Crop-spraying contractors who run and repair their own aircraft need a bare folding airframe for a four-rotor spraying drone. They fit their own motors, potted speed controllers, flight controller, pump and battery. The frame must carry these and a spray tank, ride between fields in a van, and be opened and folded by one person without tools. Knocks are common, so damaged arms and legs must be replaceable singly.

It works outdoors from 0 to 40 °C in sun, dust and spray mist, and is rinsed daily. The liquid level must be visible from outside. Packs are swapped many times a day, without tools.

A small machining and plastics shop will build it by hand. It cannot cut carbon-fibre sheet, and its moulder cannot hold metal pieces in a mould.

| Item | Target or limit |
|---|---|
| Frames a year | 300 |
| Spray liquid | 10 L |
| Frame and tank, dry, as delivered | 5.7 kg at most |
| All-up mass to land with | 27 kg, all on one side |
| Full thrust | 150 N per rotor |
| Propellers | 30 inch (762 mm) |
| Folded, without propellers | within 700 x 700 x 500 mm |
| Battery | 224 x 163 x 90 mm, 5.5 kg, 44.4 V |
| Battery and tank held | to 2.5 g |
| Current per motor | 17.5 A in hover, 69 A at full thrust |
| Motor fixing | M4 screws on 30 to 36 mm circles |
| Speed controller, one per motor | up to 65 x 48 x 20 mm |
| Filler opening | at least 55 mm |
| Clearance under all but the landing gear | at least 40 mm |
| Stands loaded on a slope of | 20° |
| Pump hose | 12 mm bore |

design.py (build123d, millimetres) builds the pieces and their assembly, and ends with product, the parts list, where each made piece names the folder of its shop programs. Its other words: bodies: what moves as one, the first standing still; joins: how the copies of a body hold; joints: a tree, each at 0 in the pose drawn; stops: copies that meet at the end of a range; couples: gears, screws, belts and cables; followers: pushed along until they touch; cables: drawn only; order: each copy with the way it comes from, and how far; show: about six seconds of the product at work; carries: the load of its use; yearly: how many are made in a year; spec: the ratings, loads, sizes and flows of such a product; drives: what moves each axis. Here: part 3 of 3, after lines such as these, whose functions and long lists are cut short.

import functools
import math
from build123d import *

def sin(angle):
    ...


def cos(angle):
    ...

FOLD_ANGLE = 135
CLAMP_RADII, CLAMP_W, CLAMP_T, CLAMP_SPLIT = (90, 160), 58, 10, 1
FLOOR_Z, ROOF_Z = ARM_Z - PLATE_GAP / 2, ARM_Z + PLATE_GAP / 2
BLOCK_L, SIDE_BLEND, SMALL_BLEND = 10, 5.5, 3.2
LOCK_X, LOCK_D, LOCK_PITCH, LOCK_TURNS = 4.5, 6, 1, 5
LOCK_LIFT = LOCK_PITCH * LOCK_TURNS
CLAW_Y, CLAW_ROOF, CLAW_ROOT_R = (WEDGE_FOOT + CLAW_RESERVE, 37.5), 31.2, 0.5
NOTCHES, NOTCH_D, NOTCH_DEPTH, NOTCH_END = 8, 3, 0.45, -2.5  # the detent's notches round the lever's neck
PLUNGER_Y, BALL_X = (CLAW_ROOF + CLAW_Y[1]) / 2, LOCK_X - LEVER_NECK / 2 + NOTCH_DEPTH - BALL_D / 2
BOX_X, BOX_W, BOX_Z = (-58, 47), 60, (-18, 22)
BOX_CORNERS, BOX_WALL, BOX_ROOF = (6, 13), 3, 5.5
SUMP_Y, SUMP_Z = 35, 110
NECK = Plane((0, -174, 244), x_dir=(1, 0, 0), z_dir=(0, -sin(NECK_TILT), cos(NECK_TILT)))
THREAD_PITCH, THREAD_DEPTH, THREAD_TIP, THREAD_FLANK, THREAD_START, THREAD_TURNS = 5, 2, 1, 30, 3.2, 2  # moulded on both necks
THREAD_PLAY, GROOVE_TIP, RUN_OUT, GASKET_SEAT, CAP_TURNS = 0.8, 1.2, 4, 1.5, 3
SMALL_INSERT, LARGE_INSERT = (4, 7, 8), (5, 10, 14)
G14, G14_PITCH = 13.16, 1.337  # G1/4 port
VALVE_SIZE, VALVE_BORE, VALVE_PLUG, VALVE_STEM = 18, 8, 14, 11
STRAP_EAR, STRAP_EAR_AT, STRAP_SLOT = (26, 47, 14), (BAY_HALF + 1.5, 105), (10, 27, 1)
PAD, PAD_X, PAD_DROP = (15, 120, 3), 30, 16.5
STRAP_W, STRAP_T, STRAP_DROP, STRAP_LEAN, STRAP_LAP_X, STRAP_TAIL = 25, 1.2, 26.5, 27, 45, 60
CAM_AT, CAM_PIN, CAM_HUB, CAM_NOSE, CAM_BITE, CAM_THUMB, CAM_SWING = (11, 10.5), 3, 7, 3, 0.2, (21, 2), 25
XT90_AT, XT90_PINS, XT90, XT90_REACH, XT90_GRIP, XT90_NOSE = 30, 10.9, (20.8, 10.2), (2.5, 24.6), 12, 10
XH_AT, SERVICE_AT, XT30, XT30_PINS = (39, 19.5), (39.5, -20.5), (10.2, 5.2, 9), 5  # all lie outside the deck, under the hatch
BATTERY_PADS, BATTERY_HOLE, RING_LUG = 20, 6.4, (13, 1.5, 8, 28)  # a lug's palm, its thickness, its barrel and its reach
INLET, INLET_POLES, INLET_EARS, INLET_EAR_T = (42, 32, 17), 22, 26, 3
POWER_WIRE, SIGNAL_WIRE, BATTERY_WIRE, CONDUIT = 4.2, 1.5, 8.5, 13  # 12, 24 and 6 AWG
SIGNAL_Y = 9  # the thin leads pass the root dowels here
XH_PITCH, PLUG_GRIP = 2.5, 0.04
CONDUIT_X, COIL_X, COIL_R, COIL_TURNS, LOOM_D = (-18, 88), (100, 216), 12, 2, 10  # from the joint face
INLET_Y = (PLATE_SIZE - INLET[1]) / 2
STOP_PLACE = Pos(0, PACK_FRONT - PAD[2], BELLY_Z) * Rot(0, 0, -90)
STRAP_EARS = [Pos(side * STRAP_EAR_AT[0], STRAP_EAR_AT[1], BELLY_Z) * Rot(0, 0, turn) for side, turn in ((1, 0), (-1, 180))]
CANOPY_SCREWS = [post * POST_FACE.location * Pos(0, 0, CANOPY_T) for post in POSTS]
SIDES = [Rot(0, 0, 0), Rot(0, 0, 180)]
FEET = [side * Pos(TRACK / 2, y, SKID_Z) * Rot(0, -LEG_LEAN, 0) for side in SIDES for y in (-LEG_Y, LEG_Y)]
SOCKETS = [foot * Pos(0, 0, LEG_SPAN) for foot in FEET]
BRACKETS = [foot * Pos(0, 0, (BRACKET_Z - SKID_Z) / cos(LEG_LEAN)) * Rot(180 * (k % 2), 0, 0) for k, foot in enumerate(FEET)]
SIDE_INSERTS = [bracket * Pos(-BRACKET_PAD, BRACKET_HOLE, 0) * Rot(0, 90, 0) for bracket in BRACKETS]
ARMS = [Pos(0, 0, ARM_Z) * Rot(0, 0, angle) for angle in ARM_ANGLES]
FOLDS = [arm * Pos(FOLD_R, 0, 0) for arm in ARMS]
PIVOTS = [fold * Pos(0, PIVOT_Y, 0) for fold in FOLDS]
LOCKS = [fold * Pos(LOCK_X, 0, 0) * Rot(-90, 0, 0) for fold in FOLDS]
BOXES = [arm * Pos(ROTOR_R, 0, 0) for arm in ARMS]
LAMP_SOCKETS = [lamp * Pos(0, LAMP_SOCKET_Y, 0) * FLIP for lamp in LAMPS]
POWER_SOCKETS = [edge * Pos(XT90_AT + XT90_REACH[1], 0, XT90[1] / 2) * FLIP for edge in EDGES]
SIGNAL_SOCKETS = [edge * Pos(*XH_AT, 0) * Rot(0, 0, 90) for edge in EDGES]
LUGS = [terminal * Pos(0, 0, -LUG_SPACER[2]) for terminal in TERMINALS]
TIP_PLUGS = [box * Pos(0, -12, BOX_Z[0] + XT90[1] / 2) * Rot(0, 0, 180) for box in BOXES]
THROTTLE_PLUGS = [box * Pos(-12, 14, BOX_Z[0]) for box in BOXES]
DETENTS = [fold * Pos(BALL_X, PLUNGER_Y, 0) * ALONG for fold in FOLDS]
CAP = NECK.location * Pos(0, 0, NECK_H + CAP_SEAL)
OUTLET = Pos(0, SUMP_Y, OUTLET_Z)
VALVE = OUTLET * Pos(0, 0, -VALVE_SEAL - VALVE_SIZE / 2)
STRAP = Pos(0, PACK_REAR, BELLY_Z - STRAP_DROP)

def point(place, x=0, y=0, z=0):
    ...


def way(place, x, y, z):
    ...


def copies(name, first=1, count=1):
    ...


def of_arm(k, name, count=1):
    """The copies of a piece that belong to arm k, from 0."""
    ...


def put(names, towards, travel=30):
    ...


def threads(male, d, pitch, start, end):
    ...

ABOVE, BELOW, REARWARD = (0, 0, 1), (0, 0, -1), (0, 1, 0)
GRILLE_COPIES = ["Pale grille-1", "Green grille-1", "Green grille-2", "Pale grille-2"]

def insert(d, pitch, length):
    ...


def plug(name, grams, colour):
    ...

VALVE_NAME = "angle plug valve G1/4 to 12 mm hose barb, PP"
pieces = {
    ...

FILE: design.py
    "Hanger insert": insert(5, 0.8, LARGE_INSERT[2]),
    "Tube grommet": {"bought": "open grommet for 37 mm bore", "material": "rubber EPDM", "finish": "black rubber"},
    "Lead grommet": {"bought": "cable grommet 18 x 14", "material": "rubber EPDM", "finish": "black rubber"},
    "Fold grommet": {"bought": "strain-relief grommet for a 26 mm bore and 13 mm conduit", "material": "rubber EPDM", "finish": "black rubber"},
    "Box grommet": {"bought": "strain-relief grommet for a 26 mm bore and a 10 mm loom", "material": "rubber EPDM", "finish": "black rubber"},
    "Vent": {"bought": "pull-through two-way vent valve for a 5 mm hole, duckbill in, umbrella out at 1.5 kPa", "material": "silicone", "finish": "#e2e0e6 rubber"},
    "Strainer": {"bought": "top-hat strainer 16 x 32, rim 26, 50 mesh", "material": "PP", "finish": "blue plastic"},
    "Valve washer": {"bought": "flat sealing washer G1/4, 18 x 13.2 x 1.5", "material": "rubber FKM", "finish": "black rubber"},
    "Valve body": {"bought": VALVE_NAME, "material": "PP", "finish": "#e2e0e6 plastic", "threads": [threads(True, G14, G14_PITCH, (0, 0, VALVE_SIZE / 2), (0, 0, VALVE_SIZE / 2 + VALVE_STEM))]},
    "Valve plug": {"bought": VALVE_NAME, "material": "PP", "finish": "blue plastic"},
    "Power socket": plug("XT90PW-M board socket 45 A, 90 A peak", 10, "yellow"),
    "Power plug": plug("XT90-F plug 45 A, 90 A peak", 7, "yellow"),
    "Controller plug": plug("XT90-F plug 45 A, 90 A peak", 7, "yellow"),
    "Battery socket": plug("QS10 anti-spark panel socket 180 A, 400 A peak", 55, "black"),
    "Service socket": plug("XT30U-F board socket 15 A", 1, "yellow"),
    "Signal socket": plug("JST XH 4-way header 3 A", 0.5, "white"),
    "Signal plug": plug("JST XH 4-way plug 3 A", 0.5, "white"),
    "Throttle header": plug("JST XH 5-way header 3 A", 0.6, "white"),
    "Throttle plug": plug("keyed servo socket 2.54 mm, 3 A", 0.6, "black"),
    "Lamp socket": plug("JST XH 2-way header 3 A", 0.3, "white"),
    "Lamp plug": plug("JST XH 2-way plug 3 A", 0.3, "white"),
}

bodies = {"frame": [], "cap": ["Cap-1", "Cap gasket-1", "Vent-1"], "valve": ["Valve plug-1"], "buckle cam": ["Buckle cam-1"]}
# The vent holds by its bead as well as by its squeeze
joins = [["Vent-1", "Cap-1", "press"], ["Cap gasket-1", "Cap-1", "press"], ["Outlet gasket-1", "Outlet nut-1", "press"],
         *[[name, "Bottom plate-1", "press"] for name in copies("Socket nut", 1, 16) + copies("Angle stud", 1, 6)],
         ["Bay pad-1", "Battery stop-1", "glue"], *[[name, "Bottom plate-1", "glue"] for name in copies("Bay pad", 2, 2)],  # by their acrylic backing; the pack only presses on them
         *[[name, "Power board-1", "solder"] for name in copies("Service socket", 1, 2) + copies("Throttle header")],
         *[[name, "Tank-1", "press"] for name in copies("Bay insert", 1, 12) + copies("Hanger insert", 1, 8)]]
joints, stops, couples, followers, cables, arm_steps, leg_steps = [], [], [], [], [], [], []

# Rails: 44.4 V from the battery's socket (180 A, 400 A peak) by two 6 AWG leads to the power board's bolted terminals: 70 A in hover, 277 A at full thrust.
# To each speed controller, by XT90 plugs (90 A peak) and two 12 AWG leads: 17.5 A in hover, 69 A at full thrust.
# Through a fuse each: 2 A to the pump's socket, and 1 A to the socket for the flight controller's own power module, which also reads the battery's volts.
# Each lamp: 20 mA by two thin leads, through resistors on the power board that hold a short to 37 mA.
# Each throttle signal and its ground run by two more from the flight controller's header straight to the speed controller's plug.
# The main rail has no fuse, since a blown one would drop the aircraft: the battery's plug isolates it.
for side, colour, lug in zip((-1, 1), ("red", "black"), LUGS):
    cables.append({"d": BATTERY_WIRE, "finish": f"{colour} rubber", "through": [
        ["frame", point(lug, 0, RING_LUG[3], -RING_LUG[2] / 2 - 0.5), REARWARD], ["frame", [side * BATTERY_PADS / 2, 2 * RING_LUG[3], FLOOR_Z + 5.5], REARWARD],
        ["frame", [side * INLET_POLES / 2, INLET_Y - INLET[1] / 2, FLOOR_Z + INLET[2] / 2], REARWARD]]})

for k, (arm, fold, lock, box, lamp) in enumerate(zip(ARMS, FOLDS, LOCKS, BOXES, LAMP_SOCKETS)):
    n, one = k + 1, lambda name: of_arm(k, name)[0]
    outward, inward, across, back = way(arm, 1, 0, 0), way(arm, -1, 0, 0), way(arm, 0, 1, 0), way(arm, 0, -1, 0)
    bushes, sleeve_screws, rivets = of_arm(k, "Bush", 2), of_arm(k, "Sleeve screw, thread lock", 4), of_arm(k, "Tube rivet", 3)
    clamps, dowels, clamp_screws = of_arm(k, "Root clamp", 4), of_arm(k, "Root dowel", 2), of_arm(k, "Clamp screw, thread lock", 4)
    stud, plunger = one("Lock stud, thread lock"), one("Detent plunger, thread lock")
    bodies[f"arm {n}"] = [*map(one, ("Moving half", "Outer tube", "Motor box", "Box cover", "Box grommet", "Lamp board", "Lamp socket", "Lamp plug", "Controller plug", "Throttle plug",
                                     "Stop washer", "Stop screw, thread lock")),
                          GRILLE_COPIES[k], stud, *bushes, *sleeve_screws[2:], *rivets[1:],
                          *of_arm(k, "Collar screw, thread lock", 4), *of_arm(k, "Cover screw, thread lock", 4), *of_arm(k, "Lamp screw", 2)]
    bodies[f"claw {n}"] = [one("Claw"), plunger, one("Lever disc spring")]
    bodies[f"lever {n}"] = [one("Lock lever"), one("Lever snap ring")]
    bodies[f"ball {n}"] = [one("Detent ball")]
    joins += [*[[bush, one("Moving half"), "press"] for bush in bushes], *[[dowel, half, "press"] for dowel, half in zip(2 * dowels, clamps)],
              [one("Fixed half"), one("Inner tube"), "clamp"], [one("Moving half"), one("Outer tube"), "clamp"], [one("Motor box"), one("Outer tube"), "clamp"],
              *[[half, one("Inner tube"), "clamp"] for half in clamps],
              [one("Tube grommet"), one("Inner tube"), "press"], [one("Fold grommet"), one("Fixed half"), "press"],
              [GRILLE_COPIES[k], one("Motor box"), "glue"],  # neutral-cure silicone, which peels off
              [one("Power socket"), "Power board-1", "solder"], [one("Signal socket"), "Power board-1", "solder"], [one("Lamp socket"), one("Lamp board"), "solder"],
              # plugs hold by their sprung contacts and detents, and pull out by hand
              *[[one(f"{name} plug"), one(f"{name} socket"), "press"] for name in ("Power", "Signal", "Lamp")],
              *[[one(name), one("Box cover"), "rests"] for name in ("Controller plug", "Throttle plug")]]  # they lie there on their leads until a speed controller is fitted
    joints += [
        {"name": f"fold {n}", "type": "hinge", "on": "frame", "moves": f"arm {n}", "at": point(PIVOTS[k]), "axis": BELOW, "range": [0, FOLD_ANGLE],
         "after": {f"lock {n}": 360 * LOCK_TURNS}, "holds_by": [one("Hinge pin"), bushes[0]]},
        {"name": f"claw {n}", "type": "slide", "on": f"arm {n}", "moves": f"claw {n}", "at": point(lock, z=CLAW_ROOF), "axis": across, "range": [0, LOCK_LIFT]},
        {"name": f"lock {n}", "type": "hinge", "on": f"claw {n}", "moves": f"lever {n}", "at": point(lock, z=PLUNGER_Y), "axis": across, "range": [0, 360 * LOCK_TURNS],
         "holds_by": [one("Detent ball"), one("Lock lever")]},
        {"name": f"detent {n}", "type": "slide", "on": f"claw {n}", "moves": f"ball {n}", "at": point(DETENTS[k]), "axis": inward, "range": [0, NOTCH_DEPTH]}]
    stops += [{"joint": f"fold {n}", "at": at, "between": [one("Moving half"), one("Fixed half")]} for at in (0, FOLD_ANGLE)]
    stops += [{"joint": f"claw {n}", "at": LOCK_LIFT, "between": [one("Lock lever"), one("Stop washer")]}]
    couples.append({"follows": f"claw {n}", "drive": f"lock {n}", "ratio": LOCK_PITCH / 360, "between": [stud, one("Lock lever")]})
    followers.append({"joint": f"detent {n}", "between": [one("Detent ball"), one("Lock lever")], "toward": -1})

    # The leads cross the fold in a corrugated conduit, which the fixed half's grommet grips. It bends at 25 mm round the pin, and is stiff enough
    # to push itself back into the outer tube. There the leads lie in a coil that gives 74 mm of slack, of which the fold takes 59.
    cables.append({"d": CONDUIT, "finish": "black plastic", "through": [
        *(["frame", point(fold, x), outward] for x in (CONDUIT_X[0], -BLOCK_L / 2)), *([f"arm {n}", point(fold, x), outward] for x in (BLOCK_L / 2, CONDUIT_X[1]))]})

    def through_arm(y, z, beside):
        """A lead's way at y, z in the loom; it passes the root dowels at y = beside."""
        lead = (COIL_X[1] - COIL_X[0]) / COIL_TURNS
        coil = [[f"arm {n}", point(fold, COIL_X[0] + lead * a / 360, y + COIL_R * sin(a), z + COIL_R * cos(a)), way(fold, lead / (2 * math.pi * COIL_R), cos(a), -sin(a))]
                for a in range(90, 360 * COIL_TURNS, 90)]
        return [*(["frame", point(arm, r, beside, z), outward] for r in CLAMP_RADII), *(["frame", point(fold, x, y, z), outward] for x in (CONDUIT_X[0], -BLOCK_L / 2)),
                *([f"arm {n}", point(fold, x, y, z), outward] for x in (BLOCK_L / 2, CONDUIT_X[1])), *coil,
                *([f"arm {n}", point(box, BOX_X[0] + x, y, z), outward] for x in (-BOX_WALL, 2 * BOX_WALL))]

    for side, colour in ((-1, "black"), (1, "red")):
        cables.append({"d": POWER_WIRE, "finish": f"{colour} rubber", "through": [
            ["frame", point(POWER_SOCKETS[k], XT90_GRIP, side * XT90_PINS / 2), outward], *through_arm(-side * POWER_WIRE / 2, 0, -side * XT90_PINS / 2),
            [f"arm {n}", point(TIP_PLUGS[k], XT90_GRIP, side * XT90_PINS / 2), outward]]})
    ends = [*(point(lamp, side * XH_PITCH / 2, z=9.5) for side in (-1, 1)), *(point(THROTTLE_PLUGS[k], 0, side * XH_PITCH, 2) for side in (-1, 1))]
    for pole, (colour, end) in enumerate(zip(("red", "black", "brown", "white"), ends)):
        y, lane = (pole - 1.5) * XH_PITCH, (pole % 2 - 0.5) * SIGNAL_WIRE
        cables.append({"d": SIGNAL_WIRE, "finish": f"{colour} rubber", "through": [
            ["frame", point(SIGNAL_SOCKETS[k], y, z=9.5), ABOVE], ["frame", point(arm, XH_AT[0] + 16, XH_AT[1] - 5 + y, 12), outward],
            *through_arm(lane, 3 if pole < 2 else -3, SIGNAL_Y + lane), [f"arm {n}", end, outward]]})

    # Tubes go in wet with sealant, which parts carbon from aluminium. The lock's thread, neck and wedge are greased.
    arm_steps += [
        {"group": f"lamp {n}", "steps": [{"put": [one("Lamp board")]}, put([one("Lamp socket")], inward), put([GRILLE_COPIES[k]], outward), put(of_arm(k, "Lamp screw", 2), inward), put([one("Lamp plug")], inward)]},
        {"group": f"lock {n}", "steps": [{"put": [one("Claw")]}, put([one("Lever disc spring")], across), put([one("Lock lever")], across), put([one("Lever snap ring")], back),
                                         put([plunger, one("Detent ball")], inward)]},
        {"group": f"arm {n}", "steps": [
            {"put": [one("Moving half")]}, put(bushes[:1], ABOVE), put(bushes[1:], BELOW), put([stud], across),  # 4 N m with a stud driver
            put([one("Fixed half")], inward), put([one("Hinge pin")], ABOVE, 60), put([one("Pin spring washer")], BELOW),
            put([one("Pin nut")], BELOW),  # tightened until 10 to 12 N at the rotor's axis swings the arm
            put([one("Pin set screw, thread lock")], inward, 15),
            put([f"@lock {n}"], across), put([one("Stop washer")], across), put([one("Stop screw, thread lock")], across),
            put([one("Fold grommet")], inward, 50), put([one("Inner tube")], inward, 50), put([one("Outer tube")], outward, 50), put(rivets[:2], BELOW), put(sleeve_screws, ABOVE),
            put([one("Tube grommet")], inward), put(clamps[:2], BELOW), put(clamps[2:], ABOVE), put(dowels, ABOVE, 50),
            put(clamp_screws[:2], BELOW), put(clamp_screws[2:], ABOVE),
            put([one("Motor box")], outward, 50), put(rivets[2:], BELOW), put(of_arm(k, "Collar screw, thread lock", 4), ABOVE),
            {"put": [one("Box grommet")], "path": [way(arm, 16, 0, 0), [0, 0, -40]]}, put([f"@lamp {n}"], outward),
            put([one("Controller plug"), one("Throttle plug")], BELOW), put([one("Box cover")], BELOW), put(of_arm(k, "Cover screw, thread lock", 4), BELOW)]},
        put([f"@arm {n}"], ABOVE, 80), put(of_arm(k, "Root screw, thread lock", 4), BELOW)]  # 4.4 N m, as on the top plate

    down_leg = way(FEET[k], 0, 0, -1)
    joins += [[one(name), one("Leg"), "clamp"] for name in ("Leg socket", "Tank bracket", "Tee")]
    joins += [[one("Tee"), f"Skid-{k // 2 + 1}", "clamp"], [one("Skid foam"), f"Skid-{k // 2 + 1}", "press"]]
    leg_steps += [put([one("Leg")], down_leg, 50), put([one("Leg bolt")], way(SOCKETS[k], 0, -1, 0)), put([one("Leg nut")], way(SOCKETS[k], 0, 1, 0), 10),
                  put([f"Leg screw, thread lock-{n}"], way(SOCKETS[k], 0, -1, 0), 20),
                  put([one("Tank bracket")], down_leg, 290), put([f"Leg screw, thread lock-{n + 4}"], way(BRACKETS[k], 0, -1, 0), 20)]

for k, side in enumerate(SIDES):
    front, rear, (tee_a, tee_b), (foam_a, foam_b) = way(side, 0, -1, 0), way(side, 0, 1, 0), of_arm(k, "Tee", 2), of_arm(k, "Skid foam", 2)
    leg_steps += [{"group": f"skid {k + 1}", "steps": [{"put": of_arm(k, "Skid")}, put([tee_a], front, 210), put([tee_b], rear, 210), put([foam_a], front, 160), put([foam_b], rear, 160)]},
                  put([f"@skid {k + 1}"], way(FEET[2 * k], 0, 0, -1), 40), put(of_arm(k, "Tee screw, thread lock", 4), way(FEET[2 * k], 1, 0, 0))]

NECK_WAY = list(NECK.z_dir)
joints += [{"name": "cap", "type": "screw", "on": "frame", "moves": "cap", "at": point(CAP), "axis": NECK_WAY, "pitch": THREAD_PITCH, "range": [0, 360 * CAP_TURNS], "comes_out": True},
           {"name": "valve", "type": "hinge", "on": "frame", "moves": "valve", "at": point(VALVE), "axis": [-1, 0, 0], "range": [0, 90], "holds_by": ["Valve plug-1", "Valve body-1"]},
           {"name": "buckle", "type": "hinge", "on": "frame", "moves": "buckle cam", "at": point(STRAP, *CAM_AT), "axis": ABOVE, "range": [0, CAM_SWING], "holds_by": ["Buckle cam-1", "Buckle frame-1"]}]
stops += [{"joint": "buckle", "at": CAM_SWING, "between": ["Buckle cam-1", "Buckle frame-1"]}]

# The leads are drawn through each arm before its box is closed
order = [
    {"put": ["Bottom plate-1"]}, put(copies("Socket nut", 1, 16) + copies("Angle stud", 1, 6), ABOVE), put(["Lead grommet-1"], BELOW),
    put(copies("Leg socket", 1, 4), BELOW), put(copies("Socket screw, thread lock", 1, 16), BELOW),
    put(copies("Spacer", 1, 4) + copies("Canopy post", 1, 4), ABOVE), put(copies("Plate screw, thread lock", 1, 8), BELOW),
    put(copies("Board pillar", 1, 4), ABOVE), put(copies("Board screw, thread lock", 1, 4), BELOW),
    {"group": "board", "steps": [
        {"put": ["Power board-1"]}, put(copies("Power socket", 1, 4) + copies("Signal socket", 1, 4) + copies("Service socket", 1, 2) + copies("Throttle header"), ABOVE),
        put(copies("Lug spacer", 1, 2), BELOW), put(copies("Ring lug", 1, 2), BELOW), put(copies("Terminal screw", 1, 2), BELOW),
        put(copies("Terminal spring washer", 1, 2), ABOVE), put(copies("Terminal nut", 1, 2), ABOVE)]},
    put(["@board"], ABOVE), put(copies("Deck pillar", 1, 4), ABOVE),
    put(["Battery socket-1"], ABOVE), put(copies("Inlet screw", 1, 2), BELOW), put(copies("Inlet nut", 1, 2), ABOVE),
    *arm_steps,
    *[put(of_arm(k, "Power plug"), way(arm, 1, 0, 0), XT90_NOSE + 1) for k, arm in enumerate(ARMS)], put(copies("Signal plug", 1, 4), ABOVE),
    put(copies("Damper", 1, 4), ABOVE), put(["Deck-1"], ABOVE), put(copies("Deck screw, thread lock", 1, 4), ABOVE),
    put(["Top plate-1"], ABOVE), put(copies("Root screw, thread lock", 17, 16) + copies("Plate screw, thread lock", 9, 8), ABOVE),
    *leg_steps,
    {"group": "stop", "steps": [{"put": ["Battery stop-1"]}, put(["Bay pad-1"], REARWARD)]},
    # Each strap is threaded through its ear and sewn shut to an eye, the short one round the buckle's bar too.
    {"group": "strap", "steps": [{"put": [*copies("Strap ear", 1, 2), "Buckle frame-1", "Buckle cam-1"]}, {"put": ["Buckle strap-1", "Tongue strap-1"], "in_place": "threaded"}]},
    put(["@stop"], BELOW), put(["@strap"], BELOW), put(copies("Angle nut", 1, 6), BELOW), put(copies("Bay pad", 2, 2), BELOW),
    {"group": "tank", "steps": [
        {"put": ["Tank-1"]}, put(copies("Bay insert", 1, 12) + copies("Hanger insert", 1, 4), ABOVE),
        *[put([f"Hanger insert-{k + 5}"], way(place, 0, 0, 1)) for k, place in enumerate(SIDE_INSERTS)],
        {"group": "outlet", "steps": [{"put": ["Outlet nut-1"]}, put(["Strainer-1"], ABOVE), put(["Outlet gasket-1"], ABOVE, 40), put(["Valve washer-1"], BELOW), put(["Valve body-1", "Valve plug-1"], BELOW)]},
        {**put(["@outlet"], BELOW, 50), "lead": THREAD_PITCH, "at": point(OUTLET)}]},
    put(["@tank"], BELOW, 320), *[put([f"Tank screw, thread lock-{k + 1}"], way(place, 0, 0, 1)) for k, place in enumerate(SIDE_INSERTS)],
    {"group": "cap", "steps": [{"put": ["Cap-1"]}, put(["Vent-1"], NECK_WAY), put(["Cap gasket-1"], list(-NECK.z_dir))]}, {**put(["@cap"], NECK_WAY, THREAD_PITCH * CAP_TURNS + 5), "lead": THREAD_PITCH, "at": point(CAP)},
    put(["Canopy-1"], ABOVE, 70), *[put([f"Canopy {name}-{k + 1}"], way(place, 0, 0, 1), 15) for k, place in enumerate(CANOPY_SCREWS) for name in ("washer", "screw")],
]


def all_four(joint, value):
    return {f"{joint} {n}": value for n in range(1, 5)}


product = {
    "name": "Folding 10 L crop-spraying quadcopter frame",
    "yearly": 300,
    "pieces": pieces,
    "bodies": bodies,
    "joins": joins,
    "joints": joints,
    "drives": [],  # the frame is sold without motors: all its axes are set by hand
    "stops": stops,
    "couples": couples,
    "followers": followers,
    "cables": cables,
    "order": order,
    "carries": [{"on": ["Tank-1"], "newtons": 150}],  # 10 L of spray and the battery
    "show": [
        {"move": all_four("lock", 360 * LOCK_TURNS), "seconds": 1},
        {"move": all_four("fold", FOLD_ANGLE), "seconds": 1.6},
        {"move": all_four("fold", 0), "seconds": 1.6},
        {"move": all_four("lock", 0), "seconds": 1},
        {"move": {"cap": 360 * CAP_TURNS}, "seconds": 0.8},
        {"move": {"cap": 0, "valve": 90}, "seconds": 0.8},
        {"light": True, "seconds": 0.6},
    ],
    "spec": {
        "grams": 5720,
        "volts": 44.4,
        "loads": [*({"on": f"Motor box-{k + 1}", "newtons": 150, "way": ABOVE, "at": point(box, z=BOX_Z[1])} for k, box in enumerate(BOXES)),  # full thrust of a 30 inch rotor
                  {"on": "Tank-1", "newtons": 370, "way": BELOW},
                  # a strap pulled tight by hand, and the pack at 2.5 g fore or aft
                  {"on": "Battery stop-1", "newtons": 315, "way": [0, -1, 0], "at": point(STOP_PLACE, z=-PAD_DROP)},
                  *({"on": f"Strap ear-{k + 1}", "newtons": 175, "way": [-side * sin(STRAP_LEAN), cos(STRAP_LEAN), 0], "at": point(ear, 0, side * STRAP_SLOT[0] / 2, -STRAP_DROP)}
                    for k, (side, ear) in enumerate(zip((1, -1), STRAP_EARS)))],
        "flows": [{"of": "water", "bar": 0.05, "in": [0, SUMP_Y, SUMP_Z + 40], "out": point(VALVE, y=30), "open": {"valve": 90}, "shut": {"valve": 0}, "bore": 6}],
    },
}
